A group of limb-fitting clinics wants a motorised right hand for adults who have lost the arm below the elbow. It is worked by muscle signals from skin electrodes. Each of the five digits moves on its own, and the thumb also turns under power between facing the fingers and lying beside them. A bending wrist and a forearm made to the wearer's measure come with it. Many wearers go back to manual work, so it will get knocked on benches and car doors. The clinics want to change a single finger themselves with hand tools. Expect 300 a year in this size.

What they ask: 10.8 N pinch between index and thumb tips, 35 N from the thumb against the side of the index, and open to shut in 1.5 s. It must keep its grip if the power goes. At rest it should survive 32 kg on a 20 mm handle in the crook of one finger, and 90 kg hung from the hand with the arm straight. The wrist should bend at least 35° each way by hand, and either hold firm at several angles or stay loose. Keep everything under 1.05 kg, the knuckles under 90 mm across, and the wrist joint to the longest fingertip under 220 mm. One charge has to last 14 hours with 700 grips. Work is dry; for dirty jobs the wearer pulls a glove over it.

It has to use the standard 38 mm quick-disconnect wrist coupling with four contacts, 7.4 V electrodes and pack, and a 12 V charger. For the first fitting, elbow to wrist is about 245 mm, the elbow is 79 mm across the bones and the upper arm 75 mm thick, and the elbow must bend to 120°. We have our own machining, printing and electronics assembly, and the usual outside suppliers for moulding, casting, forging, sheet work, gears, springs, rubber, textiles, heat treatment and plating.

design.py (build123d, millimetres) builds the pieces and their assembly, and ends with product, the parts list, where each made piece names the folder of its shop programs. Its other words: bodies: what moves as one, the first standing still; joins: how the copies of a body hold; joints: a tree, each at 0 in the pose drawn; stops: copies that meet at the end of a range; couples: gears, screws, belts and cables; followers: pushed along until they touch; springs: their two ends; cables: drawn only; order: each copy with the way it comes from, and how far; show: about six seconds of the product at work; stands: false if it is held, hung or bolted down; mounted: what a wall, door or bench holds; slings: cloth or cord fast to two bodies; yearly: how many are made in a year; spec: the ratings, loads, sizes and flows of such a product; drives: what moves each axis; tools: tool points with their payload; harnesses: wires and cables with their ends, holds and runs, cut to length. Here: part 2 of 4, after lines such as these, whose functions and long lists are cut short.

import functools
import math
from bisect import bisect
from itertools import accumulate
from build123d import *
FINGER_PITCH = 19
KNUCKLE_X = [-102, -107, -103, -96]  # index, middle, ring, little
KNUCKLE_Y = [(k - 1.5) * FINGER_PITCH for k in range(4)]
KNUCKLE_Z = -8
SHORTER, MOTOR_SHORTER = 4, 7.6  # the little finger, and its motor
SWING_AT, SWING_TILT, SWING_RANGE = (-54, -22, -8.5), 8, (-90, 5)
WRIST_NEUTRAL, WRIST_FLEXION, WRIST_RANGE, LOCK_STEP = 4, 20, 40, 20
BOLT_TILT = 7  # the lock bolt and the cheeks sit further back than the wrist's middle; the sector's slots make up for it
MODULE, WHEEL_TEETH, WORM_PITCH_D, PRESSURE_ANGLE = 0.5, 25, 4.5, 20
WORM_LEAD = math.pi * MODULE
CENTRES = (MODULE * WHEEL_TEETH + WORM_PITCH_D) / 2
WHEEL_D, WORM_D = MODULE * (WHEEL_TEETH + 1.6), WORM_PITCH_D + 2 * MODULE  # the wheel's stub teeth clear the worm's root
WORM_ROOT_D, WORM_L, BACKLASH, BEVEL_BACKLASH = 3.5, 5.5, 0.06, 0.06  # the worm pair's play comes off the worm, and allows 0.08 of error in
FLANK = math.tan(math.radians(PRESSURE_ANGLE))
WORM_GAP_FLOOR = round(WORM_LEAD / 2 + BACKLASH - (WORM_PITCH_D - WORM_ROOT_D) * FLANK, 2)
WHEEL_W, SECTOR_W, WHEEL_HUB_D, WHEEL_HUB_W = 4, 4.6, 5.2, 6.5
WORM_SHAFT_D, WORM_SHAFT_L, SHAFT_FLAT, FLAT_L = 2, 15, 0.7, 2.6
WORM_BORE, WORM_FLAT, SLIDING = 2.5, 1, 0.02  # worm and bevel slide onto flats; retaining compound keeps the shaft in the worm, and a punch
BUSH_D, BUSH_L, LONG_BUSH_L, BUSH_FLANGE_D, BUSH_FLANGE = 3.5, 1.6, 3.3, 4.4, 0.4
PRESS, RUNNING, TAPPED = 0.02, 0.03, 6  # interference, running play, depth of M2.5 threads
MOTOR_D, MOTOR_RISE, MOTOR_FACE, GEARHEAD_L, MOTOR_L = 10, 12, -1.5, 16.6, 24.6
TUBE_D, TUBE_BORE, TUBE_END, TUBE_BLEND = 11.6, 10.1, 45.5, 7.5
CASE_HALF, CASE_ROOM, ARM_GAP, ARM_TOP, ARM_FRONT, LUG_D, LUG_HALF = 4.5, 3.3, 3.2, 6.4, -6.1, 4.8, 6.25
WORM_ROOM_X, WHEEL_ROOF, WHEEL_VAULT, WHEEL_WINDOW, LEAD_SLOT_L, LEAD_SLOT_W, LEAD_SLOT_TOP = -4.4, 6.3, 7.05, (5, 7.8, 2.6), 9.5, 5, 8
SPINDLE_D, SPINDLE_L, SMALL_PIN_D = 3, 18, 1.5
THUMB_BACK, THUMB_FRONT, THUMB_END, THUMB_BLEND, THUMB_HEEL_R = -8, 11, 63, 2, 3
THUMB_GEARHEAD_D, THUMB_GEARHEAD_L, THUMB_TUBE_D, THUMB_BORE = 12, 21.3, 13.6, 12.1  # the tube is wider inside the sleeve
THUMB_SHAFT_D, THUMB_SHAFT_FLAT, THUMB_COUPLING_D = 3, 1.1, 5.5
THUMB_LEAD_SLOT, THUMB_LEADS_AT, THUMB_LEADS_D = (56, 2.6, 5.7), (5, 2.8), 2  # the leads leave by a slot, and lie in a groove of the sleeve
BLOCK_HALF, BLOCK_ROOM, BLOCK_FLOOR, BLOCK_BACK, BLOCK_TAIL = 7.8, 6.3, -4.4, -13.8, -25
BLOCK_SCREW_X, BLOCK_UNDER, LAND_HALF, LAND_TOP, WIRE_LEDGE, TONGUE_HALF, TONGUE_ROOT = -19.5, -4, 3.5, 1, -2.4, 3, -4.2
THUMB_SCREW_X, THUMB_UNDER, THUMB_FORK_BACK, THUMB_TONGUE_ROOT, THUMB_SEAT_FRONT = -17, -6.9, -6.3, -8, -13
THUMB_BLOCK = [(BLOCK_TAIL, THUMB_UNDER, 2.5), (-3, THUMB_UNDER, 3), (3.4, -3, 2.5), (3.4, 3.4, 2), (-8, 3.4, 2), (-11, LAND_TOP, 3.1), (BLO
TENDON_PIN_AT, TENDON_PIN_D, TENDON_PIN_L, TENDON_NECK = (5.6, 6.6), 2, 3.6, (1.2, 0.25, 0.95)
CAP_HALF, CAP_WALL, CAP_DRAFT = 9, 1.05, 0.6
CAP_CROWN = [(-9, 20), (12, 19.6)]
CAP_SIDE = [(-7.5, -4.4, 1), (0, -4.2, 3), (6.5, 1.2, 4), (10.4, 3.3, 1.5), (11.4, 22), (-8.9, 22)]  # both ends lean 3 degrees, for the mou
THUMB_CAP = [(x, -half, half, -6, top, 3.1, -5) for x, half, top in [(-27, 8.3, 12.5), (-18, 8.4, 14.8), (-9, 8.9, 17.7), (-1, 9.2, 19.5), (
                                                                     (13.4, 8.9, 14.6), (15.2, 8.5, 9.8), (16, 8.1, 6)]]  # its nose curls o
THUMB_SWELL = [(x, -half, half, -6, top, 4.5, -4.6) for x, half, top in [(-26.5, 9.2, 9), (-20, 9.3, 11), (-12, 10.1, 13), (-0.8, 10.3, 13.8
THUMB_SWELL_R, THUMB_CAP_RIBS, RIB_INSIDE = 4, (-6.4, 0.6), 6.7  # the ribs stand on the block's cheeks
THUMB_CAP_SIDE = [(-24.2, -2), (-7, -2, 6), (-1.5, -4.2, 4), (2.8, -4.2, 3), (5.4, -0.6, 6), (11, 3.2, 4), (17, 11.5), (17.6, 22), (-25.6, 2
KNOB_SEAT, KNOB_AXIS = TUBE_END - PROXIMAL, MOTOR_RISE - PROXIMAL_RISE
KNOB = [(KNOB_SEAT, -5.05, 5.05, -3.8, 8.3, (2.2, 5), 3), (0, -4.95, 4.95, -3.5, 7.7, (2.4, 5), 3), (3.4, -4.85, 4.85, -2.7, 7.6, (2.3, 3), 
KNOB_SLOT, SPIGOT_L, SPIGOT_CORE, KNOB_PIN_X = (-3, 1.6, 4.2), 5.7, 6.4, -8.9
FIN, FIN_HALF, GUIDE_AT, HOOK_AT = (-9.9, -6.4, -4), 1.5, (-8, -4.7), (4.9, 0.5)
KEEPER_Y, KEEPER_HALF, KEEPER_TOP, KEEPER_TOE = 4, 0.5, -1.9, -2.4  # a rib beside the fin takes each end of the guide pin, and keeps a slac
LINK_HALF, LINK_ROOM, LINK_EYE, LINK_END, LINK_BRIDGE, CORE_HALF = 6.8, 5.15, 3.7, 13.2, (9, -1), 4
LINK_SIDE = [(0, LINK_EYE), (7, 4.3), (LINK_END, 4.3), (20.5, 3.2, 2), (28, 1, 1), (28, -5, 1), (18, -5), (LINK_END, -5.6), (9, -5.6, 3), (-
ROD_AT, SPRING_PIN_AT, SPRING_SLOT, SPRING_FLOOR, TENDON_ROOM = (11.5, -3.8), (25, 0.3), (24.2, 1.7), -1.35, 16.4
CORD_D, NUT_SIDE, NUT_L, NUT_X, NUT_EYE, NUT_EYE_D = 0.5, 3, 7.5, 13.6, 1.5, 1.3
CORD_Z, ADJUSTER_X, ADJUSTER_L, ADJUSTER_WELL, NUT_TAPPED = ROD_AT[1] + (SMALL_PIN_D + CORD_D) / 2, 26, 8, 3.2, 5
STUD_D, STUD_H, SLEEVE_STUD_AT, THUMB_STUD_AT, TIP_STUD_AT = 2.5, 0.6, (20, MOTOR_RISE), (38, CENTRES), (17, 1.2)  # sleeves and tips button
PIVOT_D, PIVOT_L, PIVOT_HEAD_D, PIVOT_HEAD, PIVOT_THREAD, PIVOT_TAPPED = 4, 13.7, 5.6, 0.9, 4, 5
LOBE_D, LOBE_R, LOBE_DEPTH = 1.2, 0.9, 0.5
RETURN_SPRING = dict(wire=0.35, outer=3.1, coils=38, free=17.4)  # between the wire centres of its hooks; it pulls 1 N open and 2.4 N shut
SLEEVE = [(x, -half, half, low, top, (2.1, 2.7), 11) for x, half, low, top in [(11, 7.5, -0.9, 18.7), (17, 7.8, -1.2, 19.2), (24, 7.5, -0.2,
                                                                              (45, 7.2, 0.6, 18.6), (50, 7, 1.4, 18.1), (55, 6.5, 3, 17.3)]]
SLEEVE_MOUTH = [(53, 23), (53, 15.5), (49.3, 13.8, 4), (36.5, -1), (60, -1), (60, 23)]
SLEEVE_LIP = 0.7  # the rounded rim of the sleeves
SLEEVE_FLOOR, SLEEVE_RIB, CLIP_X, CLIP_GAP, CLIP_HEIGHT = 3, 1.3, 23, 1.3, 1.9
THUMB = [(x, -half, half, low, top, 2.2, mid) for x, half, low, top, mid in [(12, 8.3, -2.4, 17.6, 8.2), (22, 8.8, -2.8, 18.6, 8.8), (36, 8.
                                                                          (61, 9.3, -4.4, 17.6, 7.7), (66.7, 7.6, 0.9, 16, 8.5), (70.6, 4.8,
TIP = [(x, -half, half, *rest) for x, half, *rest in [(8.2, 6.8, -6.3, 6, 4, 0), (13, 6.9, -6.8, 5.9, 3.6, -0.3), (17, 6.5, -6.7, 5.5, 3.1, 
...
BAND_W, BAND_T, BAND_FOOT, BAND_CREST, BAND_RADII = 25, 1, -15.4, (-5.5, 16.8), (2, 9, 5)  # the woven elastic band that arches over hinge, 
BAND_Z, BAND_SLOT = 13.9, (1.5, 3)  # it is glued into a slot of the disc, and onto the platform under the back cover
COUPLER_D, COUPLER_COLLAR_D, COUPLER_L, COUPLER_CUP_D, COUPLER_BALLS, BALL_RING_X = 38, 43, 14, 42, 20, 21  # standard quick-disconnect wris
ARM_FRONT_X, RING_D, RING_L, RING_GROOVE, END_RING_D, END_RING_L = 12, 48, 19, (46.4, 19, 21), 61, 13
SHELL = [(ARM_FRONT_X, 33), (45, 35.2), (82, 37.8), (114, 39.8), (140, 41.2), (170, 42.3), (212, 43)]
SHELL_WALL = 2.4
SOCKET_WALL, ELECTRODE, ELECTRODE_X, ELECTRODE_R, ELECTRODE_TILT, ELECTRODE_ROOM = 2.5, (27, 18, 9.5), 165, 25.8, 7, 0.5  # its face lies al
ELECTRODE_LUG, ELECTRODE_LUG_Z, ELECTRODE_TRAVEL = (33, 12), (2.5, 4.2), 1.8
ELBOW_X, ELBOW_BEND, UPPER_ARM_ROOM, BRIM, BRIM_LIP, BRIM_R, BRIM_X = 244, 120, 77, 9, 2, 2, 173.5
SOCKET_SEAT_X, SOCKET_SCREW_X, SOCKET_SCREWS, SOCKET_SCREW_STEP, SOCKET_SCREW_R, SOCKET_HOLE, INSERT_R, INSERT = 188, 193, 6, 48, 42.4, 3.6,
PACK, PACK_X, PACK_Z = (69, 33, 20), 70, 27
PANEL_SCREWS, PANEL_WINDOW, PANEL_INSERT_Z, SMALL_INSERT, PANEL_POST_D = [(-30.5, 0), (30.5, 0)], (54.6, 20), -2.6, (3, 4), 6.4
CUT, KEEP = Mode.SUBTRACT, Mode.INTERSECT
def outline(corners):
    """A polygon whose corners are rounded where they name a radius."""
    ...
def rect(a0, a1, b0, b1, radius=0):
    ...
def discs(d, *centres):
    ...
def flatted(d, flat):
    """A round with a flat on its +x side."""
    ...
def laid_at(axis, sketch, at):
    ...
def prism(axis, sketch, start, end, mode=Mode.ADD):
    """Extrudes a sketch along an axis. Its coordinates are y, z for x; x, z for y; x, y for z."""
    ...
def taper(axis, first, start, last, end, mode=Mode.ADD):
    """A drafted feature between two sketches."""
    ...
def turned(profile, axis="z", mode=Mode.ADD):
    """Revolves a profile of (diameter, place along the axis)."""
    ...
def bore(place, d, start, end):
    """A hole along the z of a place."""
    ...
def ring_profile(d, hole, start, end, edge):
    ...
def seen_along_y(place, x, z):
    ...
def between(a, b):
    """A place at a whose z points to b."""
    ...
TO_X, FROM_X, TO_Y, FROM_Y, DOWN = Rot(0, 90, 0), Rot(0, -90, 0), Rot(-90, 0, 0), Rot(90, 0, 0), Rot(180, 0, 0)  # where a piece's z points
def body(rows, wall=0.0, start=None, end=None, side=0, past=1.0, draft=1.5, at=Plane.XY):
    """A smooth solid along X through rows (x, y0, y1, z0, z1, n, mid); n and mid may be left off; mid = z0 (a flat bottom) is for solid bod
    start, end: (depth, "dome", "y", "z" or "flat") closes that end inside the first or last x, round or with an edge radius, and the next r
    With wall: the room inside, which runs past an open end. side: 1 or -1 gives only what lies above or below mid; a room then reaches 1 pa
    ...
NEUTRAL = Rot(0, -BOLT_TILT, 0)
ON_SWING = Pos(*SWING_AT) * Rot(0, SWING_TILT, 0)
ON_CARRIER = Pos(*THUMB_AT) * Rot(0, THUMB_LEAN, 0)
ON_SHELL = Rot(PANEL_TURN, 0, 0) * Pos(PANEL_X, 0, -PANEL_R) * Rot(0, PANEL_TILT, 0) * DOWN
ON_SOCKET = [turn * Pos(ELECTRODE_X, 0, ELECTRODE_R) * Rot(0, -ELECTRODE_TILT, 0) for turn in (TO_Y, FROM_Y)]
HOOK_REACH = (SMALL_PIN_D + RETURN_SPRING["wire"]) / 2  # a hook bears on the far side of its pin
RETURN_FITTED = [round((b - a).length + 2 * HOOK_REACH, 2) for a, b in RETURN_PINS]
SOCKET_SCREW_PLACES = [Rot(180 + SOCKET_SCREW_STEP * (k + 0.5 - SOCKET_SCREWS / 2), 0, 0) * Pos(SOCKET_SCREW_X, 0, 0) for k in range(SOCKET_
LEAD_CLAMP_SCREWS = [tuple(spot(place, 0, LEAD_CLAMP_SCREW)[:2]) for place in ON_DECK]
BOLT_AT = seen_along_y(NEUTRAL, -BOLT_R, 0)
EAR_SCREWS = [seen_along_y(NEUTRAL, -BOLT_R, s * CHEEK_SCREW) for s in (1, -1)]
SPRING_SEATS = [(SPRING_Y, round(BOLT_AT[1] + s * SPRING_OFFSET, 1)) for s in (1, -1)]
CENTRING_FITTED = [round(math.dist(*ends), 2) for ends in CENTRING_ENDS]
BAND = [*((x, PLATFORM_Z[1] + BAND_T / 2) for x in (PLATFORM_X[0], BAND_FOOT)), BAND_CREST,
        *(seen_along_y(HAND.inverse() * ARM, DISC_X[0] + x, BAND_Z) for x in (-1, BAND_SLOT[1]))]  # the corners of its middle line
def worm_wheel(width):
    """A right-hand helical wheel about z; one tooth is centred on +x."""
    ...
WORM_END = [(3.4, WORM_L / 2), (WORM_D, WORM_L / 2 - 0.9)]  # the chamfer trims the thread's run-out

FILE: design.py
def make_worm():
    root, over, turns = WORM_ROOT_D / 2, WORM_D / 2 + 0.1, 3
    wide = WORM_GAP_FLOOR / 2 + (over - root) * FLANK
    with BuildPart() as blank:
        turned([(0, -WORM_L / 2), *[(d, -z) for d, z in WORM_END], *WORM_END[::-1], (0, WORM_L / 2)])
    with BuildPart() as gap:
        with BuildLine() as path:
            Helix(WORM_LEAD, WORM_LEAD, WORM_PITCH_D / 2)
        with BuildSketch(Plane.XZ):
            Polygon((root, -WORM_GAP_FLOOR / 2), (over, -wide), (over, wide), (root, WORM_GAP_FLOOR / 2), align=None)
        sweep(path=path.line, is_frenet=True)
    with BuildPart() as p:
        add(blank.part.moved(Rot(0, 0, 100)))
        for k in range(-turns, turns):
            add(gap.part.moved(Pos(0, 0, k * WORM_LEAD)), mode=CUT)
        prism("z", flatted(WORM_BORE, WORM_FLAT + SLIDING), -WORM_L, WORM_L, CUT)
    return p.part


SHAFT_STEP, COUPLING_AT = ARM_GAP + BUSH_L + WORM_L / 2 - 0.2, WORM_SHAFT_L - FLAT_L - ARM_GAP - BUSH_L + 0.05


def make_worm_shaft():
    thick, thin = WORM_BORE - SLIDING, WORM_SHAFT_D - SLIDING
    with BuildPart() as p:
        turned([(0, 0), (thick - 0.4, 0), (thick, 0.2), (thick, SHAFT_STEP - 0.25), (thin, SHAFT_STEP), (thin, WORM_SHAFT_L - 0.2), (thin - 0.4, WORM_SHAFT_L), (0, WORM_SHAFT_L)])
        prism("z", rect(WORM_FLAT, 2, -2, 2), BUSH_L + BUSH_FLANGE, SHAFT_STEP, CUT)
        prism("z", rect(SHAFT_FLAT, 2, -2, 2), WORM_SHAFT_L - FLAT_L, WORM_SHAFT_L, CUT)
    return p.part


def bush_profile(length):
    return [(BUSH_FLANGE_D, -BUSH_FLANGE), (BUSH_FLANGE_D, 0), (BUSH_D + PRESS, 0), (BUSH_D + PRESS, length - 0.3), (BUSH_D - 0.2, length)]


def flanged_bush(shaft, length):
    """Pressing closes its bore by 0.015, which leaves the shaft 0.035 of play."""
    with BuildPart() as p:
        turned([(shaft + RUNNING, -BUSH_FLANGE), *bush_profile(length), (shaft + RUNNING, length)])
    return p.part


def make_worm_bush():
    return flanged_bush(WORM_BORE, BUSH_L)


def make_long_worm_bush():
    return flanged_bush(WORM_SHAFT_D, LONG_BUSH_L)


TENDON_PIN_PROFILE = [(TENDON_PIN_D - 0.1, 0), (TENDON_PIN_D - 0.1, TENDON_NECK[2]), (TENDON_PIN_D + PRESS, TENDON_NECK[2] + 0.3), (TENDON_PIN_D + PRESS, TENDON_PIN_L)]


def make_tendon_pin():
    neck, start, end = TENDON_NECK
    with BuildPart() as p:
        turned([(0, 0), *TENDON_PIN_PROFILE, (0, TENDON_PIN_L)])
        turned([(neck, start), (3, start), (3, end), (neck, end)], mode=CUT)
    return p.part


def knob_moulding():
    """The middle knuckle before its cross holes are drilled."""
    axis, tail = (0, KNOB_AXIS), KNOB_SEAT - SPIGOT_L
    back, low, front = FIN
    start, half, top = KNOB_SLOT
    with BuildPart() as p:
        add(body(KNOB, end=(4.6, "dome"), draft=0))
        taper("x", discs(TUBE_D, axis), KNOB_SEAT, discs(TUBE_D - 0.5, axis), KNOB_SEAT + 1.2)
        taper("x", discs(MOTOR_D + 0.05, axis), KNOB_SEAT, discs(MOTOR_D - 0.1, axis), tail)  # spigot; it shuts the motor in
        for y, side, high, toe in [(0, FIN_HALF, 1, -3), *[(s * KEEPER_Y, KEEPER_HALF, KEEPER_TOP, KEEPER_TOE) for s in (1, -1)]]:
            fin = lambda less, bottom: rect(y - side + less, y + side - less, bottom, high - less)
            taper("x", fin(0, low), KNOB_SEAT, fin(0.02, low + 0.1), back + 1)
            taper("x", fin(0.02, low + 0.1), back + 1, fin(0.04, low + 1.1), back)
            taper("x", fin(0, low), KNOB_SEAT, fin(0.04, toe), front)
        taper("x", discs(SPIGOT_CORE, axis), tail, discs(SPIGOT_CORE - 0.2, axis), KNOB_SEAT + 1.4, CUT)
        taper("x", rect(-half, half, -8, top, 1), start, rect(-half - 0.15, half + 0.15, -8, top + 0.15, 1), 10, CUT)  # room for the spring
    return p.part


KNOB_HOLES = [((0, 0), PIVOT_D)] + [(at, SMALL_PIN_D + 0.05) for at in (HOOK_AT, GUIDE_AT, (KNOB_PIN_X, KNOB_AXIS))]


def make_middle_knuckle():
    with BuildPart() as p:
        add(knob_moulding())
        for at, d in KNOB_HOLES:
            prism("y", discs(d, at), -7, 7, CUT)
    return p.part


def make_middle_link():
    with BuildPart() as p:
        prism("y", outline(LINK_SIDE), -LINK_HALF, LINK_HALF)
        prism("y", discs(2 * LINK_EYE), -LINK_HALF, LINK_HALF)
        for s in (1, -1):
            prism("z", rect(LINK_END, 30, s * CORE_HALF, s * 8), -7, 7, CUT)  # the fingertip's core
        prism("z", rect(-8, LINK_BRIDGE[0], -LINK_ROOM, LINK_ROOM, 1.55), -7, 7, CUT)
        prism("z", rect(0, TENDON_ROOM, -LINK_ROOM, LINK_ROOM, 1.55), -7, LINK_BRIDGE[1], CUT)  # the tendon's loop
        prism("z", rect(0, SPRING_SLOT[0], -SPRING_SLOT[1], SPRING_SLOT[1], 1.55), -7, 7, CUT)
        prism("z", rect(0, 30, -SPRING_SLOT[1], SPRING_SLOT[1]), SPRING_FLOOR, 7, CUT)  # the spring runs on over the tendon screw
        prism("y", discs(PIVOT_D + RUNNING), -7, 7, CUT)
        prism("y", discs(SMALL_PIN_D + 0.05, ROD_AT, SPRING_PIN_AT), -7, 7, CUT)
        prism("y", discs(STUD_D, TIP_STUD_AT), -7, 7, CUT)
        prism("x", discs(1.8, (0, CORD_Z)), TENDON_ROOM, ADJUSTER_X, CUT)
        prism("x", discs(ADJUSTER_WELL, (0, CORD_Z)), ADJUSTER_X, 30, CUT)
    return p.part


def make_tendon_nut():
    """Square, so that the link's slot keeps it from turning. The cord slides in its eye until both strands pull alike."""
    half = NUT_SIDE / 2
    with BuildPart() as p:
        prism("x", rect(-half, half, -half, half), 0, NUT_L)
        with Locations(Pos(NUT_EYE, half, 0) * TO_Y, Pos(NUT_EYE, -half, 0) * FROM_Y):
            CounterSinkHole(NUT_EYE_D / 2, NUT_EYE_D / 2 + 0.4, NUT_SIDE, 90)
        prism("x", discs(1.25), NUT_EYE, NUT_L, CUT)
        prism("x", discs(1.6), NUT_L - NUT_TAPPED, NUT_L, CUT)  # M1.6
    return p.part


def make_pivot_sleeve():
    with BuildPart() as p:
        turned(ring_profile(PIVOT_D - 0.02, 0, 0, PIVOT_L, 0.1))
        prism("z", discs(1.6), 0, PIVOT_L, CUT)
        for start in (0, PIVOT_L - PIVOT_TAPPED):
            prism("z", discs(2), start, start + PIVOT_TAPPED, CUT)  # M2
    return p.part


PIVOT_SCREW_PROFILE = [(PIVOT_HEAD_D, PIVOT_HEAD), (PIVOT_HEAD_D, 0), (1.5, 0), (1.5, -1.3), (2, -1.3), (2, 0.3 - PIVOT_THREAD), (1.4, -PIVOT_THREAD)]
LOBES = [(0, 0)] + [(round(LOBE_R * math.cos(k * math.tau / 3), 3), round(LOBE_R * math.sin(k * math.tau / 3), 3)) for k in range(3)]


def make_pivot_screw():
    with BuildPart() as p:
        turned([(0, PIVOT_HEAD), *PIVOT_SCREW_PROFILE, (0, -PIVOT_THREAD)])
        prism("z", discs(LOBE_D, *LOBES), PIVOT_HEAD - LOBE_DEPTH, PIVOT_HEAD, CUT)  # three-lobed recess
    return p.part


def spring_tube(spring, length):
    with BuildPart() as p:
        prism("z", discs(spring["outer"]), 0, length)
        prism("z", discs(spring["outer"] - 2 * spring["wire"]), 0, length, CUT)
    return p.part


def make_return_spring(finger=0):
    length = RETURN_FITTED[finger]
    with BuildPart() as p:
        add(spring_tube(RETURN_SPRING, length))
        prism("y", discs(SMALL_PIN_D + 0.02, (0, HOOK_REACH), (0, length - HOOK_REACH)), -2, 2, CUT)  # the hooks' eyes
    return p.part


def sleeve_section(top=MOTOR_RISE + TUBE_D / 2 + 0.05, half=TUBE_D / 2 + 0.05, floor=SLEEVE_FLOOR):
    return outline([(-half, floor, 3), (half, floor, 3), (half, top, half - 0.05), (-half, top, half - 0.05)])


def sleeve_rib(end):
    """It bears on the tube's underside; a tendon strand runs on each side of it, and a lip beside it clips the motor's leads."""
    prism("x", rect(-SLEEVE_RIB, SLEEVE_RIB, 0, MOTOR_RISE - TUBE_D / 2 - 0.05), 0, end, CUT)
    y, top = SLEEVE_RIB + CLIP_GAP, SLEEVE_FLOOR + CLIP_HEIGHT
    lip = [(y, 0), (y + 1, 0), (y + 1, top), (y - 0.5, top), (y - 0.5, top - 0.3), (y, top - 0.8)]
    prism("x", outline([(-a, b) for a, b in lip]), CLIP_X - 1.5, CLIP_X + 1.5, CUT)


def studs(at, half):
    """Two buttons that stand into a rubber piece's room from its sides."""
    for turn in (TO_Y, FROM_Y):
        bore(Pos(at[0], 0, at[1]) * turn, STUD_D - 0.1, half - STUD_H, half + 1)


@functools.cache
def sleeve_bodies(less):
    """A finger sleeve's outer body, and its room."""
    with BuildPart() as outer:
        add(body([(x - less * min(k / 4, 1), *rest) for k, (x, *rest) in enumerate(SLEEVE)], draft=0))
        fillet(outer.faces().sort_by(Axis.X)[0].edges(), SLEEVE_LIP)
        prism("y", outline([(x - less, *rest) for x, *rest in SLEEVE_MOUTH]), -9, 9, CUT)
    with BuildPart() as room:
        prism("x", sleeve_section(), 0, TUBE_END - less)
        taper("x", sleeve_section(), TUBE_END - less, sleeve_section(16.7, 5.3), 55 - less)
        sleeve_rib(TUBE_END - LEAD_SLOT_L - less)
        studs(SLEEVE_STUD_AT, TUBE_D / 2)
    return outer.part, room.part


@functools.cache
def thumb_bodies():
    with BuildPart() as room:
        prism("x", discs(THUMB_TUBE_D + 0.1, (0, CENTRES)), 0, THUMB_END + 0.05)
        prism("x", discs(THUMB_LEADS_D, THUMB_LEADS_AT), 0, THUMB_END + 0.05)
        studs(THUMB_STUD_AT, THUMB_TUBE_D / 2)
    with BuildPart() as outer:
        add(body(THUMB, draft=0))
        fillet(outer.faces().sort_by(Axis.X)[0].edges(), 2 * SLEEVE_LIP)
    return outer.part, room.part


@functools.cache
def tip_bodies(index):
    with BuildPart() as room:
        prism("y", outline([(0, 4.35), (LINK_END, 4.35), (20.5, 3.25), (28.05, 1.05), (28.05, -5.05), (18, -5.05), (LINK_END, -5.65), (0, -5.65)]), -CORE_HALF - 0.05, CORE_HALF + 0.05)
        prism("y", outline([(0, 0), (0, 6.6), (SPRING_PIN_AT[0] + 1.5, 1.8), (SPRING_PIN_AT[0] + 2, 0)]), -SPRING_SLOT[1], SPRING_SLOT[1])  # over the spring
        studs(TIP_STUD_AT, CORE_HALF)
    with BuildPart() as outer:
        add(body(INDEX_TIP if index else TIP, draft=0))
        prism("x", outline([(-9, -9), (9, -9), (9, 9), (4.9, 9), (4.9, 4.35), (-4.9, 4.35), (-4.9, 9), (-9, 9)]), 0, LINK_END + 0.05, CUT)  # only a hood reaches over the link
    return outer.part, room.part

def hollowed(outer, room):
    with BuildPart() as p:
        add(outer)
        add(room, mode=CUT)
    return p.part


def make_finger_sleeve():
    return hollowed(*sleeve_bodies(0))


def make_short_finger_sleeve():
    return hollowed(*sleeve_bodies(SHORTER))


def make_thumb_sleeve():
    return hollowed(*thumb_bodies())


def make_fingertip():
    return hollowed(*tip_bodies(False))


def make_index_fingertip():
    return hollowed(*tip_bodies(True))


def arch(wall):
    """A round-topped vault with drafted legs, under the knuckle cover's crown."""
    half, low = CAP_HALF - 0.1 - wall, -8
    with BuildPart() as p:
        for x, top in CAP_CROWN:
            spring_line = top - wall - half
            foot = half + (spring_line - low) * math.tan(math.radians(CAP_DRAFT))
            with BuildSketch(Plane.YZ.offset(x)):
                with BuildLine():
                    ThreePointArc((half, spring_line), (0, top - wall - 0.1), (-half, spring_line))
                    Polyline((-half, spring_line), (-foot, low), (foot, low), (half, spring_line))
                make_face()
        loft()
    return p.part


def thumb_cap_ribs():
    with BuildPart() as p:
        for x in THUMB_CAP_RIBS:
            for s in (1, -1):
                taper("z", rect(x - 0.5, x + 0.5, s * (RIB_INSIDE + 0.2), s * 11), THUMB_BLOCK[3][1], rect(x - 0.65, x + 0.65, s * RIB_INSIDE, s * 11), 18)
    return p.part


def thumb_hood(wall):
    with BuildPart() as p:
        add(body(THUMB_CAP, wall, side=1, draft=1))
        add(body(THUMB_SWELL, wall, end=(THUMB_SWELL_R, "flat"), side=1, draft=1))
    return p.part


@functools.cache
def cap_bodies(thumb):
    """A knuckle cover's outer body, cut to its edge, and its room."""
    with BuildPart() as room:
        add(thumb_hood(CAP_WALL) if thumb else arch(CAP_WALL))
        if thumb:
            taper("z", rect(-29, -12.8, -5, 5, 1), 4, rect(-29, -13.2, -4.8, 4.8, 1), 21)  # the carrier passes here
            add(thumb_cap_ribs(), mode=CUT)
    with BuildPart() as outer:
        add(thumb_hood(0) if thumb else arch(0))
        prism("y", outline(THUMB_CAP_SIDE if thumb else CAP_SIDE), -12, 12, KEEP)
    return outer.part, room.part


def make_knuckle_cover():
    with BuildPart() as p:
        add(hollowed(*cap_bodies(False)))
        prism("y", discs(SPINDLE_D), -10, 10, CUT)
        prism("y", discs(TENDON_PIN_D, TENDON_PIN_AT), -10, 10, CUT)
    return p.part


def make_thumb_cover():
    with BuildPart() as p:
        add(hollowed(*cap_bodies(True)))
        prism("y", discs(SPINDLE_D), -11, 11, CUT)
    return p.part


# ======== Thumb swing ========
CARRIER_SCREW = ON_CARRIER * Pos(THUMB_SCREW_X, 0, LAND_TOP)


def make_thumb_carrier():
    seat = lambda x, z: seen_along_y(ON_CARRIER, x, z)
    h = CARRIER_HALF
    side = [(CARRIER_NOSE, h), (CARRIER_NOSE, -h), (-3, -h), (*seat(BLOCK_TAIL - 0.05, -2.5), 0.3), (*seat(BLOCK_TAIL - 0.05, LAND_TOP), 1.55),
            (*seat(THUMB_SEAT_FRONT, LAND_TOP), 0.5), (*seat(THUMB_SEAT_FRONT, 9), 2), (17, -h, 1.55), (CARRIER_TAIL, -h), (CARRIER_TAIL, h)]
    with BuildPart() as p:
        prism("y", outline(side), -h, h)
        prism("y", discs(CARRIER_BOSS_D), -CARRIER_BOSS_HALF, CARRIER_BOSS_HALF)
        prism("y", discs(EYELET_D), -10, 10, CUT)
        bore(TO_X, PIVOT_BUSH[1], CARRIER_NOSE, 0)
        bore(TO_X, SWING_SPIGOT_D, 0, CARRIER_TAIL)
        prism("x", outline([(h + 1, NOSE_R), (-NOSE_R, NOSE_R, NOSE_R - 0.02), (-NOSE_R, -0.5), (-h, -2.5), (-h - 1, -2.5), (-h - 1, h + 1), (h + 1, h + 1)]), CARRIER_NOSE, NOSE_STEP_X, CUT)  # two stop faces
        prism("y", discs(CROSS_PIN[0], (CROSS_PIN_X, 0)), -h, h, CUT)
        bore(CARRIER_SCREW, 2.5, -1, TAPPED)
    return p.part


def cone_at(x):
    return round(CONE_D - 2 * (CONE_X[1] - x) * math.tan(math.radians(CONE_ANGLE)), 3), x


def from_wheel(profile):
    return [(d, round(x - SWING_WHEEL_X, 2)) for d, x in profile]


SWING_WHEEL_INSIDE = from_wheel([cone_at(CONE_X[1]), cone_at(SWING_HUB_X)])


def make_swing_wheel():
    (_, back), (_, front) = SWING_WHEEL_INSIDE
    with BuildPart() as p:
        add(worm_wheel(WHEEL_W))
        prism("z", discs(SWING_HUB_D), front, 0)
        turned([(0, back), *SWING_WHEEL_INSIDE, (0, front)], mode=CUT)
    return p.part


RELIEF_X = CONE_X[0] - THREAD_RELIEF[1]
SPIGOT_FRONT = from_wheel([(SWING_SPIGOT_D - 0.62, SWING_SPIGOT_X[0]), (SWING_SPIGOT_D - SLIDING, SWING_SPIGOT_X[0] + 0.3), (SWING_SPIGOT_D - SLIDING, CARRIER_TAIL),
                           (CLUTCH_NUT[0] - 0.4, CARRIER_TAIL), (CLUTCH_NUT[0], CARRIER_TAIL + 0.2), (CLUTCH_NUT[0], CONE_X[0]), *map(cone_at, CONE_X)])
SPIGOT_JOURNAL = from_wheel([(JOURNAL_D - 0.6, SWING_SPIGOT_X[1]), (JOURNAL_D, SWING_SPIGOT_X[1] - 0.3), (JOURNAL_D, CONE_X[1])])


def make_swing_spigot():
    with BuildPart() as p:
        turned([(0, SPIGOT_FRONT[0][1]), *SPIGOT_FRONT, *SPIGOT_JOURNAL[::-1], (0, SPIGOT_JOURNAL[0][1])])
        turned(from_wheel([(THREAD_RELIEF[0], RELIEF_X), (CONE_D, RELIEF_X), (CONE_D, CONE_X[0]), (THREAD_RELIEF[0], CONE_X[0])]), mode=CUT)
        prism("y", discs(CROSS_PIN[0], (0, CROSS_PIN_X - SWING_WHEEL_X)), -3, 3, CUT)
    return p.part


def make_swing_pin():
    seat = PIVOT_BUSH[0]
    with BuildPart() as p:
        turned([(0, 0), (seat - 0.6, 0), (seat, 0.3), (seat, SWING_PIN_SEAT), (JOURNAL_D, SWING_PIN_SEAT), (JOURNAL_D, SWING_PIN_L - 0.3), (JOURNAL_D - 0.6, SWING_PIN_L), (0, SWING_PIN_L)])
    return p.part


def coupling_bore(d=WORM_SHAFT_D, flat=SHAFT_FLAT):
    return flatted(d + COUPLING_PLAY, flat + COUPLING_PLAY / 2)


def make_thumb_coupling():
    with BuildPart() as p:
        turned(ring_profile(THUMB_COUPLING_D, 0, 0, COUPLING_L, 0.3))
        prism("z", coupling_bore(), 0, COUPLING_L, CUT)
        prism("z", coupling_bore(THUMB_SHAFT_D, THUMB_SHAFT_FLAT), COUPLING_L / 2, COUPLING_L, CUT)
    return p.part


def make_swing_coupling():
    with BuildPart() as p:
        prism("z", discs(COUPLING_D), 0, COUPLING_L)
        prism("z", coupling_bore(), 0, COUPLING_L, CUT)
    return p.part


HOUSING_SCREW_PLACES = [ON_SWING.inverse() * Pos(PLATFORM_X[0], y, z) * FROM_X for y, z in HOUSING_SCREWS]


SWING_LOW, SWING_RING_X, WORM_POCKET = -4.4, SWING_WHEEL_X - 6.5, (SWING_WHEEL_X + 3.2, 4.2)
CLAMP_SCREW = (sum(SWING_RING_Y) / 2, CLAMP_SCREW_Z)


def make_swing_housing():
    tilt = math.radians(SWING_TILT)
    back = lambda z: ((PLATFORM_X[0] - SWING_AT[0] - z * math.sin(tilt)) / math.cos(tilt), z)  # it lies on the platform
    near, front, worm = -ARM_GAP - BUSH_L, SWING_RING_X, (SWING_WHEEL_X, CENTRES)
    with BuildPart() as p:
        prism("y", outline([(SWING_PLATE_X, SWING_LOW), back(SWING_LOW), back(SWING_TOP), (front, SWING_TOP, 6), (front, CLAMP_LOW), (SWING_PLATE_X, CLAMP_LOW)]), near, SWING_RING_Y[1])
        prism("x", outline([(near, SWING_LOW, 4.3), (SWING_RING_Y[1], SWING_LOW), (SWING_RING_Y[1], SWING_TOP), (near, SWING_TOP, 2)]), 20, 40, KEEP)
        with BuildSketch() as free:
            add(rect(-9, SWING_RING_Y[0], -9, 20))
            for s in (1, -1):
                add(outline([(s * ARM_GAP, -ARM_FRONT, 0.5), (-s * near, -ARM_FRONT), (-s * near, 12), (s * ARM_GAP, 12)]), mode=CUT)  # the worm's two arms
        prism("x", free.sketch, 20, SWING_PLATE_X, CUT)
        prism("x", rect(-9, 9, -9, 20), 20, SWING_ARM_X, CUT)
        prism("x", rect(-ARM_GAP, ARM_GAP, CENTRES - WORM_POCKET[1], CENTRES + WORM_POCKET[1], 1.55), 20, WORM_POCKET[0], CUT)
        prism("y", discs(TUBE_BORE, worm), *SWING_RING_Y, CUT)
        prism("y", discs(BUSH_D, worm), near, -near, CUT)
        bore(TO_X, PIVOT_BUSH[1], 29, 38)
        prism("y", rect(*CLAMP_SLIT, CLAMP_LOW, CENTRES), *SWING_RING_Y, CUT)
        prism("x", discs(2.2, CLAMP_SCREW), front, CLAMP_SLIT[0], CUT)
        prism("x", discs(2, CLAMP_SCREW), CLAMP_SLIT[1], 38, CUT)
        prism("x", discs(GUARD_BOSS_D, GUARD_SCREW), SWING_ARM_X, SWING_PLATE_X)
        prism("x", discs(2, GUARD_SCREW), SWING_ARM_X, SWING_PLATE_X, CUT)
        for place in HOUSING_SCREW_PLACES:
            bore(place, 2.5, -1, TAPPED)
    return p.part


def guard_section(more):
    r, side = WHEEL_D / 2 + GUARD_GAP + more, ARM_GAP + BUSH_L + GUARD_GAP + more
    return outline([(side, -r), (-r, -r, r), (-r, 3, 4), (-side, 7, 2), (-side, 12 + more), (side, 12 + more)])


def make_gear_guard():
    face = SWING_ARM_X - GUARD_WALL
    with BuildPart() as p:
        prism("x", guard_section(GUARD_WALL), face, GUARD_END)
        prism("x", guard_section(0), SWING_ARM_X, GUARD_END, CUT)
        prism("x", rect(ARM_GAP + BUSH_L, 9, -9, 15), face, GUARD_END, CUT)
        (y, z), r = GUARD_SCREW, GUARD_BOSS_D / 2
        prism("x", outline([(0, 5), (y + r, 5, r), (y + r, z + r, r), (ARM_GAP, z + r), (0, z)]), face, SWING_ARM_X)  # ear for its screw; it also hides the coupling
        prism("x", discs(2.2, GUARD_SCREW), face, SWING_ARM_X, CUT)
        hub = SWING_HUB_D / 2 + GUARD_GAP
        prism("x", rect(-hub, 15, -hub, hub, hub - 0.05), face, GUARD_END, CUT)
    return p.part


def shroud_bodies():
    """The shroud's outer body, and the moulding before it is drilled."""
    wide = lambda half: rect(-half, half, -12, 12)
    with BuildPart() as outer:
        taper("x", wide(SHROUD_HALF - 0.1), SHROUD_FRONT, wide(SHROUD_HALF + 0.15), 16)
        fillet(outer.faces().sort_by(Axis.X)[0].edges().filter_by(Axis.Z), 2)
    with BuildPart() as p:
        add(outer.part)
        taper("x", wide(SHROUD_HALF - SHROUD_WALL - 0.1), SHROUD_FRONT + SHROUD_WALL + 0.3, wide(SHROUD_HALF - SHROUD_WALL + 0.15), 16, CUT)
        fillet(p.edges().filter_by(Axis.Z).group_by(Axis.X)[1], 0.8)
        prism("y", outline(SHROUD_SIDE), -12, 12, KEEP)
        nose = CARRIER_HALF + 0.1
        prism("x", rect(-nose, nose, -nose, nose), SHROUD_FRONT, 0, CUT)
    return outer.part, p.part


def make_thumb_shroud():
    with BuildPart() as p:
        add(shroud_bodies()[1])
        prism("y", discs(EYELET_D + 0.1), -12, 12, CUT)
    return p.part


EYELET_PROFILE = [(EYELET_HEAD_D, -EYELET_HEAD), (EYELET_HEAD_D, 0), (EYELET_D + PRESS, 0), (EYELET_D + PRESS, EYELET_L - 0.5), (EYELET_D - 0.3, EYELET_L)]


def make_shroud_eyelet():
    with BuildPart() as p:
        turned([(EYELET_BORE, -EYELET_HEAD), *EYELET_PROFILE, (EYELET_BORE, EYELET_L)])
        prism("z", discs(EYELET_RING[0]), -EYELET_HEAD, EYELET_RING[1] - EYELET_HEAD, CUT)
    return p.part


# ======== Palm ========
def stepped_edge(behind, half, radius):
    """The line that runs so far behind each knuckle, from the index to the little finger."""
    xs = [x - behind for x in KNUCKLE_X]
    corners = [(xs[0], -half)]
    for k in range(3):
        y = KNUCKLE_Y[k] + FINGER_PITCH / 2 + math.copysign(1.6, xs[k] - xs[k + 1])
        corners += [(xs[k], y - 2.6, radius), (xs[k + 1], y + 2.6, radius)]
    return corners + [(xs[3], half)]


def make_palm_frame():
    front = stepped_edge(BAR_FRONT, BAR_HALF, 3.5)
    with BuildPart() as p:
        prism("z", outline(front + DECK_SIDES), *DECK_Z)
        prism("z", outline(front + BAR_BACK), KNUCKLE_Z, DECK_Z[0])  # knuckle bar
        prism("z", rect(WEB_X, PLATFORM_X[0], *WEB_Y), WEB_Z, DECK_Z[0])
        prism("y", rect(WEB_NOTCH[0], 0, WEB_NOTCH[1], DECK_Z[0]), *WEB_Y, CUT)  # the swing drive passes through the web
        prism("z", rect(FOOT_X, PLATFORM_X[0], *FOOT_Y), DECK_Z[1], POST_TOP)
        face = lambda z: (SWING_AT[0] + (CARRIER_NOSE - 0.25 + (z - SWING_AT[2]) * math.sin(math.radians(SWING_TILT))) / math.cos(math.radians(SWING_TILT)), z)
        relief = [(*seen_along_y(ON_SWING, CARRIER_NOSE - x, CARRIER_HALF - z), *r) for x, z, *r in ((0.25, 3.15), (1.85, 3.15, 1.55), (1.85, 0, 1.55))]  # room for the cutter under the stop ledge
        ledge = relief[-1][1] - (LEDGE_X - relief[-1][0]) * math.tan(math.radians(SWING_TILT))
        prism("y", outline([(POST_X, POST_Z), face(POST_Z), *relief, (LEDGE_X, ledge), (LEDGE_X, DECK_Z[0]), (POST_X, DECK_Z[0])]), *POST_Y)
        prism("z", discs(POST_D, *BOARD_SCREWS, *BACK_SCREWS), DECK_Z[1], POST_TOP)
        bar, (near, far), (a, b) = BAR_BACK[-1][0], KEEL_Y, WINDOW_X
        keel = [(bar, near - 4), (bar, near, 3.1), (WEB_NOTCH[0], near), (WEB_NOTCH[0], WEB_Y[1]), (WEB_X, WEB_Y[1]), (WEB_X, far, 3.1), (bar, far, 3.1), (bar, far + 4), (bar - 1, far)]
        prism("z", outline(keel), KNUCKLE_Z + LAND_TOP, DECK_Z[0])  # it leads a hung load from the bar into the web
        for inner, outer in zip(KEEL_Y, WINDOW_Y):
            prism("z", outline([(a, inner, 1.55), (b, inner, 3.1), (b, outer, 3.1), (a, outer, 3.1)]), *DECK_Z, CUT)  # the leads of thumb and swing pass here
        for x, y in zip(KNUCKLE_X, KNUCKLE_Y):
            prism("z", rect(x + 10, POST_X - 0.5, y - LAND_HALF - 0.03, y + LAND_HALF + 0.03), KNUCKLE_Z, KNUCKLE_Z + LAND_TOP, CUT)  # seat of a knuckle block
            prism("z", discs(2.5, (x - BLOCK_SCREW_X, y)), KNUCKLE_Z, KNUCKLE_Z + LAND_TOP + TAPPED, CUT)
        prism("z", discs(2, *BOARD_SCREWS), DECK_Z[0] - 1, POST_TOP, CUT)
        prism("z", discs(2, *LEAD_CLAMP_SCREWS), DECK_Z[0] - 1, DECK_Z[1], CUT)
        prism("z", discs(2.5, *BACK_SCREWS), DECK_Z[0] - 1, POST_TOP, CUT)
        prism("z", discs(2.5, *PALM_SCREWS), WEB_Z, WEB_Z + TAPPED, CUT)
        prism("x", discs(2.5, *FRAME_SCREWS), PLATFORM_X[0] - TAPPED, PLATFORM_X[0], CUT)
        bore(ON_SWING * TO_X, PIVOT_BUSH[0] - PRESS, -16, CARRIER_NOSE)
    return p.part


def make_wrist_platform():
    rear, gap = PLATFORM_X[1], RIB_HALF + RIB_GAP
    with BuildPart() as p:
        prism("x", rect(-30, 30, -30, 30), *PLATFORM_X)
        for s in (1, -1):
            low, high = BOLT_AT[1] - BRIDGE_HALF, BOLT_AT[1] + BRIDGE_HALF
            ear = [(gap, low), (EAR_Y, low, 2.1), (EAR_Y, EAR_Z[0], 1), (30, EAR_Z[0]), (30, EAR_Z[1]), (EAR_Y, EAR_Z[1], 1), (EAR_Y, high, 2.1), (gap, high)]
            if s * PLUNGER_Y > 0:
                ear[-2:-1] = [(EAR_Y, high + 0.8, 2.1), (10.5, high + 0.8, 2), (8, high, 2.1)]  # wider under the plunger's boss
            prism("x", outline([(s * y, *rest) for y, *rest in ear]), rear, EAR_X)
        prism("x", rect(-BRIDGE_ROOM, BRIDGE_ROOM, *PLATFORM_Z), BRIDGE_X, EAR_X, CUT)
        prism("x", rect(-PLATFORM_HALF, PLATFORM_HALF, *PLATFORM_Z, PLATFORM_R), -20, 0, KEEP)
        prism("x", discs(PLUNGER_BOSS[0], (PLUNGER_Y, PLUNGER_BOSS[2])), BRIDGE_X, PLUNGER_BOSS[1])
        bore(NEUTRAL * Pos(-BOLT_R, PLUNGER_Y, 0) * TO_X, PLUNGER[0], 0, BOLT_R)  # M4
        prism("x", discs(SEAT_D - 0.8, *SPRING_SEATS), rear - SEAT_DEPTH, rear, CUT)
        prism("x", discs(2.7, *FRAME_SCREWS, *HOUSING_SCREWS), *PLATFORM_X, CUT)
        prism("x", discs(CABLE_HOLE, (CABLE_Y, PLATFORM_CABLE_Z)), *PLATFORM_X, CUT)
        prism("y", discs(BOLT_D + RUNNING, BOLT_AT), -25, 25, CUT)
        for s in (1, -1):
            prism("y", discs(3, *EAR_SCREWS), s * EAR_Y, s * 25, CUT)
            prism("y", discs(2.5, *EAR_SCREWS), s * (EAR_Y - 2), s * EAR_Y, CUT)
            prism("y", discs(CHEEK_BOSS_D, *EAR_SCREWS), s * (PLATFORM_HALF - CHEEK_SEAT_L), s * 25, CUT)
    return p.part


def make_control_board():
    with BuildPart() as p:
        prism("z", rect(*BOARD_X, *BOARD_Y, 2), 0, BOARD_T)
        prism("z", discs(2.2, *BOARD_HOLES), 0, BOARD_T, CUT)
    return p.part


def make_lead_clamp():
    """A saddle that holds a digit's two leads on the deck; they run along x."""
    half, end = CLIP_GAP / 2, LEAD_CLAMP_SCREW + LEAD_CLAMP_W / 2
    hump, top = half + LEAD_CLAMP_WALL, CLIP_GAP + LEAD_CLAMP_WALL
    with BuildPart() as p:
        prism("x", outline([(-hump, 0), (end, 0), (end, LEAD_CLAMP_FOOT), (hump, LEAD_CLAMP_FOOT), (hump, top, 0.8), (-hump, top, 0.8)]), -LEAD_CLAMP_W / 2, LEAD_CLAMP_W / 2)
        prism("x", outline([(-half, 0), (half, 0), (half, CLIP_GAP - 0.1, 0.6), (-half, CLIP_GAP - 0.1, 0.6)]), -LEAD_CLAMP_W, LEAD_CLAMP_W, CUT)
        prism("z", discs(2.2, (0, LEAD_CLAMP_SCREW)), 0, top, CUT)
    return p.part


def screw_wells(places, side):
    """Bosses that stand on the frame, and the wells for their screws."""
    with BuildPart() as bosses:
        for at, z in places:
            taper("z", discs(BOSS_D, at), z, discs(BOSS_D + 0.6, at), z + side * 24)
    with BuildPart() as wells:
        for at, z in places:
            taper("z", discs(BOSS_BORE, at), z + side * BOSS_FLOOR, discs(BOSS_BORE + 0.6, at), z + side * 24)
            prism("z", discs(2.7, at), z, z + side * BOSS_FLOOR)
    return bosses.part, wells.part


def drafted(corners, start, end, lean):
    """A cut along z whose faces lean toward -x."""
    extrude(laid_at("z", outline(corners), start), abs(end - start), dir=Vector(lean, 0, math.copysign(1, end - start)).normalized())


def flutes(more):
    with BuildPart() as p:
        for y in KNUCKLE_Y[:3]:
            a, b = ((x, y + FINGER_PITCH / 2, z + FLUTE_R) for x, z in FLUTE_FLOOR)
            with Locations(between(a, b)):
                Cylinder(FLUTE_R + more, math.dist(a, b) + 4, align=(Align.CENTER, Align.CENTER, Align.MIN))
    return p.part


def palm_half(side, wall=0):
    return body(PALM, wall, side=side, draft=COVER_DRAFT)


def wrist_end():
    """What lies behind the covers' leaning rear edges."""
    x, lean = PALM[-1][0] - 0.05, 30 * math.tan(math.radians(SHUT_OFF))
    with BuildPart() as p:
        prism("y", outline([(x, SEAM_Z), (x - lean, SEAM_Z - 30), (0, SEAM_Z - 30), (0, SEAM_Z + 30), (x - lean, SEAM_Z + 30)]), -45, 45)
    return p.part


def with_window(side):
    """One half of the palm's body, with the thumb's window and its rounded lip."""
    with BuildPart() as p:
        add(palm_half(side))
        if side > 0:
            prism("y", outline(THUMB_WINDOW), -45, -25, CUT)
        else:
            extrude(laid_at("z", outline(PALM_WINDOW[::-1]), -35), 37 + SEAM_Z, taper=SHUT_OFF, mode=CUT)
        skin = p.faces().filter_by(GeomType.BSPLINE).sort_by(SortBy.AREA)[-1]
        fillet([e for e in skin.edges().filter_by_position(Axis.X, PALM[1][0], PALM[-2][0]) if abs(e.center().Z - SEAM_Z) > 0.1], WINDOW_BLEND)
        add(wrist_end(), mode=CUT)
    return p.part


@functools.cache
def back_bodies():
    """The back cover's outer body, and the moulding."""
    bosses, wells = screw_wells([(at, POST_TOP) for at in BACK_SCREWS], 1)
    with BuildPart() as room:
        add(hollowed(palm_half(1, COVER_WALL), flutes(COVER_WALL)))
        drafted([(-130, -45), *BACK_EDGE, (-130, 45)], SEAM_Z - 2, 20, -0.015)
        extrude(outline([(-130, -40), *BACK_SWEEP]).moved(Rot(45, 0, 0) * Pos(0, 0, 18)), 27, dir=(0, -1, 1))
        add(bosses, mode=CUT)
    with BuildPart() as reveal:
        prism("z", rect(-130, PALM[-1][0], -45, 45), SEAM_Z - 1, SEAM_Z + REVEAL)
        add(palm_half(1, REVEAL), mode=CUT)
    with BuildPart() as p:
        add(with_window(1))
        for cut in (flutes(0), wells, room.part, reveal.part):
            add(cut, mode=CUT)
    return functools.reduce(hollowed, (palm_half(1), flutes(0), wells, wrist_end())), p.part


@functools.cache
def palm_bodies():
    bosses, wells = screw_wells([(at, WEB_Z) for at in PALM_SCREWS], -1)
    with BuildPart() as room:
        add(palm_half(-1, COVER_WALL))
        drafted([(-130, -45), *PALM_EDGE, (-130, 45)], SEAM_Z + 2, -35, -0.015)
        add(bosses, mode=CUT)
    return hollowed(with_window(-1), wells), room.part


def make_back_cover():
    return back_bodies()[1]


def make_palm_cover():
    return hollowed(*palm_bodies())


# ======== Wrist ========
def make_cheek_plate():
    """Origin on the hinge, inner face on z = 0."""
    long, wide, deep = CHEEK_RECESS
    screws = [(-BOLT_R, s * CHEEK_SCREW) for s in (1, -1)]
    with BuildPart() as p:
        prism("z", outline([(CHEEK_FRONT, -CHEEK_HALF, 2), (CHEEK_NOSE + 1.2, -3.4, 4.4), (CHEEK_NOSE + 1.2, 3.4, 4.4), (CHEEK_FRONT, CHEEK_HALF, 2)]), 0, CHEEK_T)
        prism("z", discs(2 * CHEEK_STEP_R), CHEEK_T - CHEEK_STEP, CHEEK_T, CUT)
        with BuildSketch() as recess:
            with Locations(((long - wide) / 2, 0)):
                SlotOverall(long, wide)
        prism("z", recess.sketch, CHEEK_T - CHEEK_STEP - deep, CHEEK_T, CUT)
        with BuildSketch() as pockets:
            with Locations(*[(x - 3, y) for x, y in screws]):
                SlotCenterToCenter(6, CHEEK_POCKET_D)
        prism("z", pockets.sketch, CHEEK_T - CHEEK_POCKET, CHEEK_T, CUT)
        prism("z", discs(CHEEK_BOSS_D - CHEEK_BOSS_PLAY, *screws), -CHEEK_BOSS_L, 0)
        prism("z", discs(3.1, *screws), -CHEEK_BOSS_L, CHEEK_T, CUT)
        prism("z", discs(BOLT_END_D + 0.2, (-BOLT_R, 0)), 0, CHEEK_T, CUT)
        prism("z", discs(TRUNNION_D + RUNNING), 0, CHEEK_T, CUT)
    return p.part

def make_wrist_base():
    face, back = DISC_X
    at, wide, deep = DISC_GROOVE
    radius, inner = TRUNNION_LUG
    with BuildPart() as p:
        prism("x", discs(DISC_D + 2), face, back)
        for s in (1, -1):
            prism("x", rect(s * inner, s * 26, -radius, radius, 1), -radius, face)
        turned([(0, -radius), (DISC_D, -radius), (DISC_D, at), (DISC_D - 2 * deep, at), (DISC_D - 2 * deep, at + wide), (DISC_D, at + wide), (DISC_D, back), (0, back)], "x", KEEP)
        for s in (1, -1):
            prism("y", discs(TRUNNION_D - PRESS), s * TRUNNION_FLOOR, s * 25, CUT)
            prism("x", discs(SEAT_D, (SPRING_Y, s * SPRING_OFFSET)), face, face + DISC_SEAT_DEPTH, CUT)
            with Locations(Pos(back, 0, s * DRUM_SCREW) * TO_X):
                CounterBoreHole(1.6, 2.9, DRUM_SCREW_SUNK, back - face)
        with Locations(*[Pos(face, *at) * FROM_X for at in PLUG_SCREWS]):
            CounterSinkHole(1.6, 3.4, 8, 90)
        top, half = BAND_Z + BAND_T / 2, BAND_W / 2 + 1
        prism("x", rect(-half, half, top - BAND_SLOT[0], top, BAND_SLOT[0] / 2 - 0.01), face, face + BAND_SLOT[1], CUT)
        prism("x", discs(TRUNNION_D + SLIDING), face, back, CUT)  # the sector's dowel takes the shear
        with Locations(Pos(back, CABLE_Y, DISC_CABLE_Z) * TO_X):
            CounterBoreHole(CABLE_HOLE / 2, BARB_ROOM / 2, back - face - CABLE_WALL, back - face)
    return p.part


def make_wrist_band():
    with BuildPart() as p:
        with BuildLine(Plane.XZ) as middle:
            FilletPolyline(*BAND, radius=BAND_RADII)
        with BuildSketch(Plane.YZ.offset(BAND[0][0])):
            with Locations((0, BAND[0][1])):
                Rectangle(BAND_W, BAND_T)
        sweep(path=middle.wire())
    return p.part


CABLE_BUSH_PROFILE = [(CABLE_HOLE - 0.6, 5.2), (CABLE_HOLE + 0.3, CABLE_WALL + 0.5), (CABLE_HOLE + 0.3, CABLE_WALL + 0.1), (CABLE_HOLE - 0.1, CABLE_WALL + 0.1), (CABLE_HOLE - 0.1, 0),
                      (CABLE_HOLE + 1.3, 0), (CABLE_HOLE + 1.3, -0.6)]  # its barb snaps behind the wall


def make_cable_bush():
    with BuildPart() as p:
        turned([(CABLE_BORE, CABLE_BUSH_PROFILE[0][1]), *CABLE_BUSH_PROFILE, (CABLE_BORE, CABLE_BUSH_PROFILE[-1][1])])
    return p.part


def make_lock_sector():
    upper, lower = ([seen_along_y(Rot(0, WRIST_NEUTRAL + s * WRIST_RANGE, 0), x, BOLT_AT[1] + s * (BRIDGE_HALF + 0.05)) for x in (0, PLATFORM_X[0])] for s in (1, -1))
    half = (BOLT_TOOTH + TOOTH_PLAY) / 2
    slot = rect(-RIB_R - 2, BOLT_TOOTH / 2 + half - BOLT_R, -half, half, half - 0.02)
    with BuildSketch() as swept:  # the platform's bridge moves here, and stops on the shoulders at both ends
        add(outline(upper + [(-2 * RIB_R, 0)] + lower[::-1]))
        Circle(DRUM_R, mode=CUT)
        fillet(swept.vertices().sort_by_distance((0, 0, 0))[:2], 1.55)
    with BuildPart() as p:
        prism("y", discs(2 * RIB_R), -DRUM_HALF, DRUM_HALF)
        for s in (1, -1):
            prism("y", swept.sketch, s * RIB_HALF, s * DRUM_HALF, CUT)
        prism("y", rect(-15, DISC_X[0], -RIB_CROP, RIB_CROP), -9, 9, KEEP)
        for angle in range(-WRIST_RANGE, WRIST_RANGE + 1, LOCK_STEP):
            prism("y", slot.rotate(Axis.Z, angle + BOLT_TILT - WRIST_NEUTRAL), -RIB_HALF, RIB_HALF, CUT)
        prism("x", discs(3, (0, DRUM_SCREW), (0, -DRUM_SCREW)), DISC_X[0] - DRUM_TAPPED, DISC_X[0], CUT)
        prism("x", discs(TRUNNION_D + SLIDING), DISC_X[0] - DRUM_PIN_DEPTH, DISC_X[0], CUT)
    return p.part


TOOTH_Y, WAIST_END = (-RIB_HALF - TOOTH_ROOT, RIB_HALF + RIB_GAP + BOLT_SEAT), RIB_HALF + 2 * RIB_GAP + BOLT_TRAVEL
BOLT_SHOULDER, DIMPLES = BOLT_TRAVEL - PLATFORM_HALF, (PLUNGER_Y, PLUNGER_Y + BOLT_TRAVEL)
BOLT_NOSE = [(BOLT_END_D - 0.8, BOLT_Y[0]), (BOLT_END_D, BOLT_Y[0] + 0.4), (BOLT_END_D, BOLT_SHOULDER), (BOLT_D - 0.4, BOLT_SHOULDER), (BOLT_D, BOLT_SHOULDER + 0.2)]
BOLT_STEM = [(BOLT_END_D - 0.4, BOLT_Y[1]), (BOLT_END_D + PRESS, BOLT_Y[1] - 0.3), (BOLT_END_D + PRESS, PLATFORM_HALF), (BOLT_D, PLATFORM_HALF)]
BUTTON_PROFILE = [(BUTTON_D - 1.2, BUTTON_L), (BUTTON_D, BUTTON_L - 0.6), (BUTTON_D, BUTTON_HUB[1]), BUTTON_HUB, (BUTTON_HUB[0], 0)]


def make_lock_bolt():
    """Its +x faces the hinge. Pressed in, its waist rides on the rib's rim, which keeps it from turning."""
    half, (root, tip) = BOLT_TOOTH / 2, TOOTH_Y
    side = [(half - TOOTH_LEAD_IN, tip), (half, tip - 2 * TOOTH_LEAD_IN), (half, root, TOOTH_ROOT), (BOLT_D, root), (BOLT_D, WAIST_END)]
    with BuildPart() as p:
        turned([(0, BOLT_Y[0]), *BOLT_NOSE, *BOLT_STEM[::-1], (0, BOLT_Y[1])])
        prism("x", outline(side + [(-y, *rest) for y, *rest in side[::-1]]), -half, BOLT_D, CUT)
        prism("x", rect(-BOLT_D, BOLT_D, root, WAIST_END), half, BOLT_D, CUT)
        with Locations(*[Pos(BOLT_D / 2, 0, y) * TO_X for y in DIMPLES]):
            Cone(0, DIMPLE_D, DIMPLE_D, mode=CUT)  # locked, free
    return p.part


def make_lock_button():
    with BuildPart() as p:
        turned([(BOLT_END_D, BUTTON_L), *BUTTON_PROFILE, (BOLT_END_D, 0)])
    return p.part


def make_centring_spring(k=0):
    return spring_tube(CENTRING_SPRINGS[k], CENTRING_FITTED[k])


# ======== Forearm ========
CUP_END, CUP_SEAT = ARM_FRONT_X + RING_L - 1.5, COUPLER_CUP_D + 0.06
RING_OUTSIDE = [(RING_D - 1, ARM_FRONT_X), (RING_D, ARM_FRONT_X + 0.5), (RING_D, ARM_FRONT_X + RING_L)]
RING_INSIDE = [(CUP_SEAT + 1, ARM_FRONT_X), (CUP_SEAT, ARM_FRONT_X + 0.5), (CUP_SEAT, CUP_END), (COUPLER_D, CUP_END), (COUPLER_D, ARM_FRONT_X + RING_L)]


def make_lamination_ring():
    root, start, end = RING_GROOVE
    with BuildPart() as p:
        turned(RING_OUTSIDE + RING_INSIDE[::-1], "x")
        turned([(root, start), (RING_D, start), (RING_D, end), (root, end)], "x", CUT)  # keys the resin
    return p.part


END_RING_X = (ARM_FRONT_X - 0.6, ARM_FRONT_X + END_RING_L)
END_RING_OUTSIDE = [(END_RING_D - 1, END_RING_X[0]), (END_RING_D, END_RING_X[0] + 0.5), (END_RING_D, END_RING_X[1])]
END_RING_INSIDE = [(END_RING_D - 5, END_RING_X[0]), (END_RING_D - 7, ARM_FRONT_X + 1.5), (RING_D + 0.1, ARM_FRONT_X + 2), (RING_D + 0.1, END_RING_X[1])]


def make_end_ring():
    with BuildPart() as p:
        turned(END_RING_OUTSIDE + END_RING_INSIDE[::-1], "x")
    return p.part


def shell_solid(more=0):
    with BuildPart() as p:
        with BuildSketch():
            with BuildLine():
                curve = Spline(*[(x, r + more) for x, r in SHELL])
                Polyline(curve @ 1, (SHELL[-1][0], 0), (SHELL[0][0], 0), curve @ 0)
            make_face()
        revolve(axis=Axis.X)
    return p.part


def upper_arm(more=0):
    """The room that the upper arm takes with the elbow fully bent."""
    with BuildPart() as p:
        with Locations(Pos(ELBOW_X, 0, 0) * Rot(0, 90 - ELBOW_BEND, 0) * Pos(0, 0, 68)):
            Cylinder(UPPER_ARM_ROOM / 2 + more, 110)
    return p.part


def make_forearm_shell():
    long, wide, _ = PACK
    (a, b), stop = (size / 2 for size in PANEL_WINDOW), ELECTRODE[2] - 0.5 + ELECTRODE_TRAVEL
    with BuildPart() as pad:
        taper("z", rect(-5, 11, -4, 4), stop, rect(-11, 11, -6, 6), stop + 5)
    with BuildPart() as bosses:
        for at in PANEL_SCREWS:
            taper("z", discs(PANEL_POST_D, at), -8, discs(PANEL_POST_D + 9, at), -3.5)
    with BuildPart() as window:
        prism("z", rect(-a, a, -b, b, 2.5), -12, 0)
        prism("z", discs(SMALL_INSERT[0], *PANEL_SCREWS), -12, 0)
    with BuildPart() as room:
        add(shell_solid(-SHELL_WALL))
        add([bosses.part.moved(ON_SHELL), *(pad.part.moved(place) for place in ON_SOCKET)], mode=CUT)
        prism("x", discs(80), 0, END_RING_X[1] + 2, CUT)
        prism("y", outline([(PACK_X - long / 2 - 14, 40), (PACK_X - long / 2, PACK_Z), (PACK_X + long / 2, PACK_Z), (PACK_X + long / 2, 40)]), -wide / 2 + 10, wide / 2 - 10, CUT)  # pad for the pack
    with BuildPart() as p:
        add(shell_solid())
        fillet(p.edges().filter_by(GeomType.CIRCLE).sort_by(Axis.X)[0], 0.8)
        add(room.part, mode=CUT)
        turned([(0, 0), (END_RING_D + 0.3, 0), (END_RING_D + 0.3, END_RING_X[1]), (END_RING_D - 1.7, END_RING_X[1] + 1.2), (END_RING_D - 1.7, END_RING_X[1] + 3), (0, END_RING_X[1] + 3)], "x", CUT)
        add(window.part.moved(ON_SHELL), mode=CUT)
        add(upper_arm(BRIM_LIP + 0.2), mode=CUT)
        for place in SOCKET_SCREW_PLACES:
            bore(place, SOCKET_HOLE, INSERT_R - 1, SOCKET_SCREW_R)
            bore(place, 6.4, SOCKET_SCREW_R, SOCKET_SCREW_R + 2)
    return p.part


def brim(thick, under):
    """The socket's wall along the trim line, which ends so far under the shell's outside."""
    (_, low), (end, high) = SHELL[-2:]
    with BuildPart() as p:
        turned([(0, BRIM_X), (2 * (low - under), BRIM_X), (2 * (high - under), end), (0, end)], "x")
        add(upper_arm(thick), mode=KEEP)
    return p.part
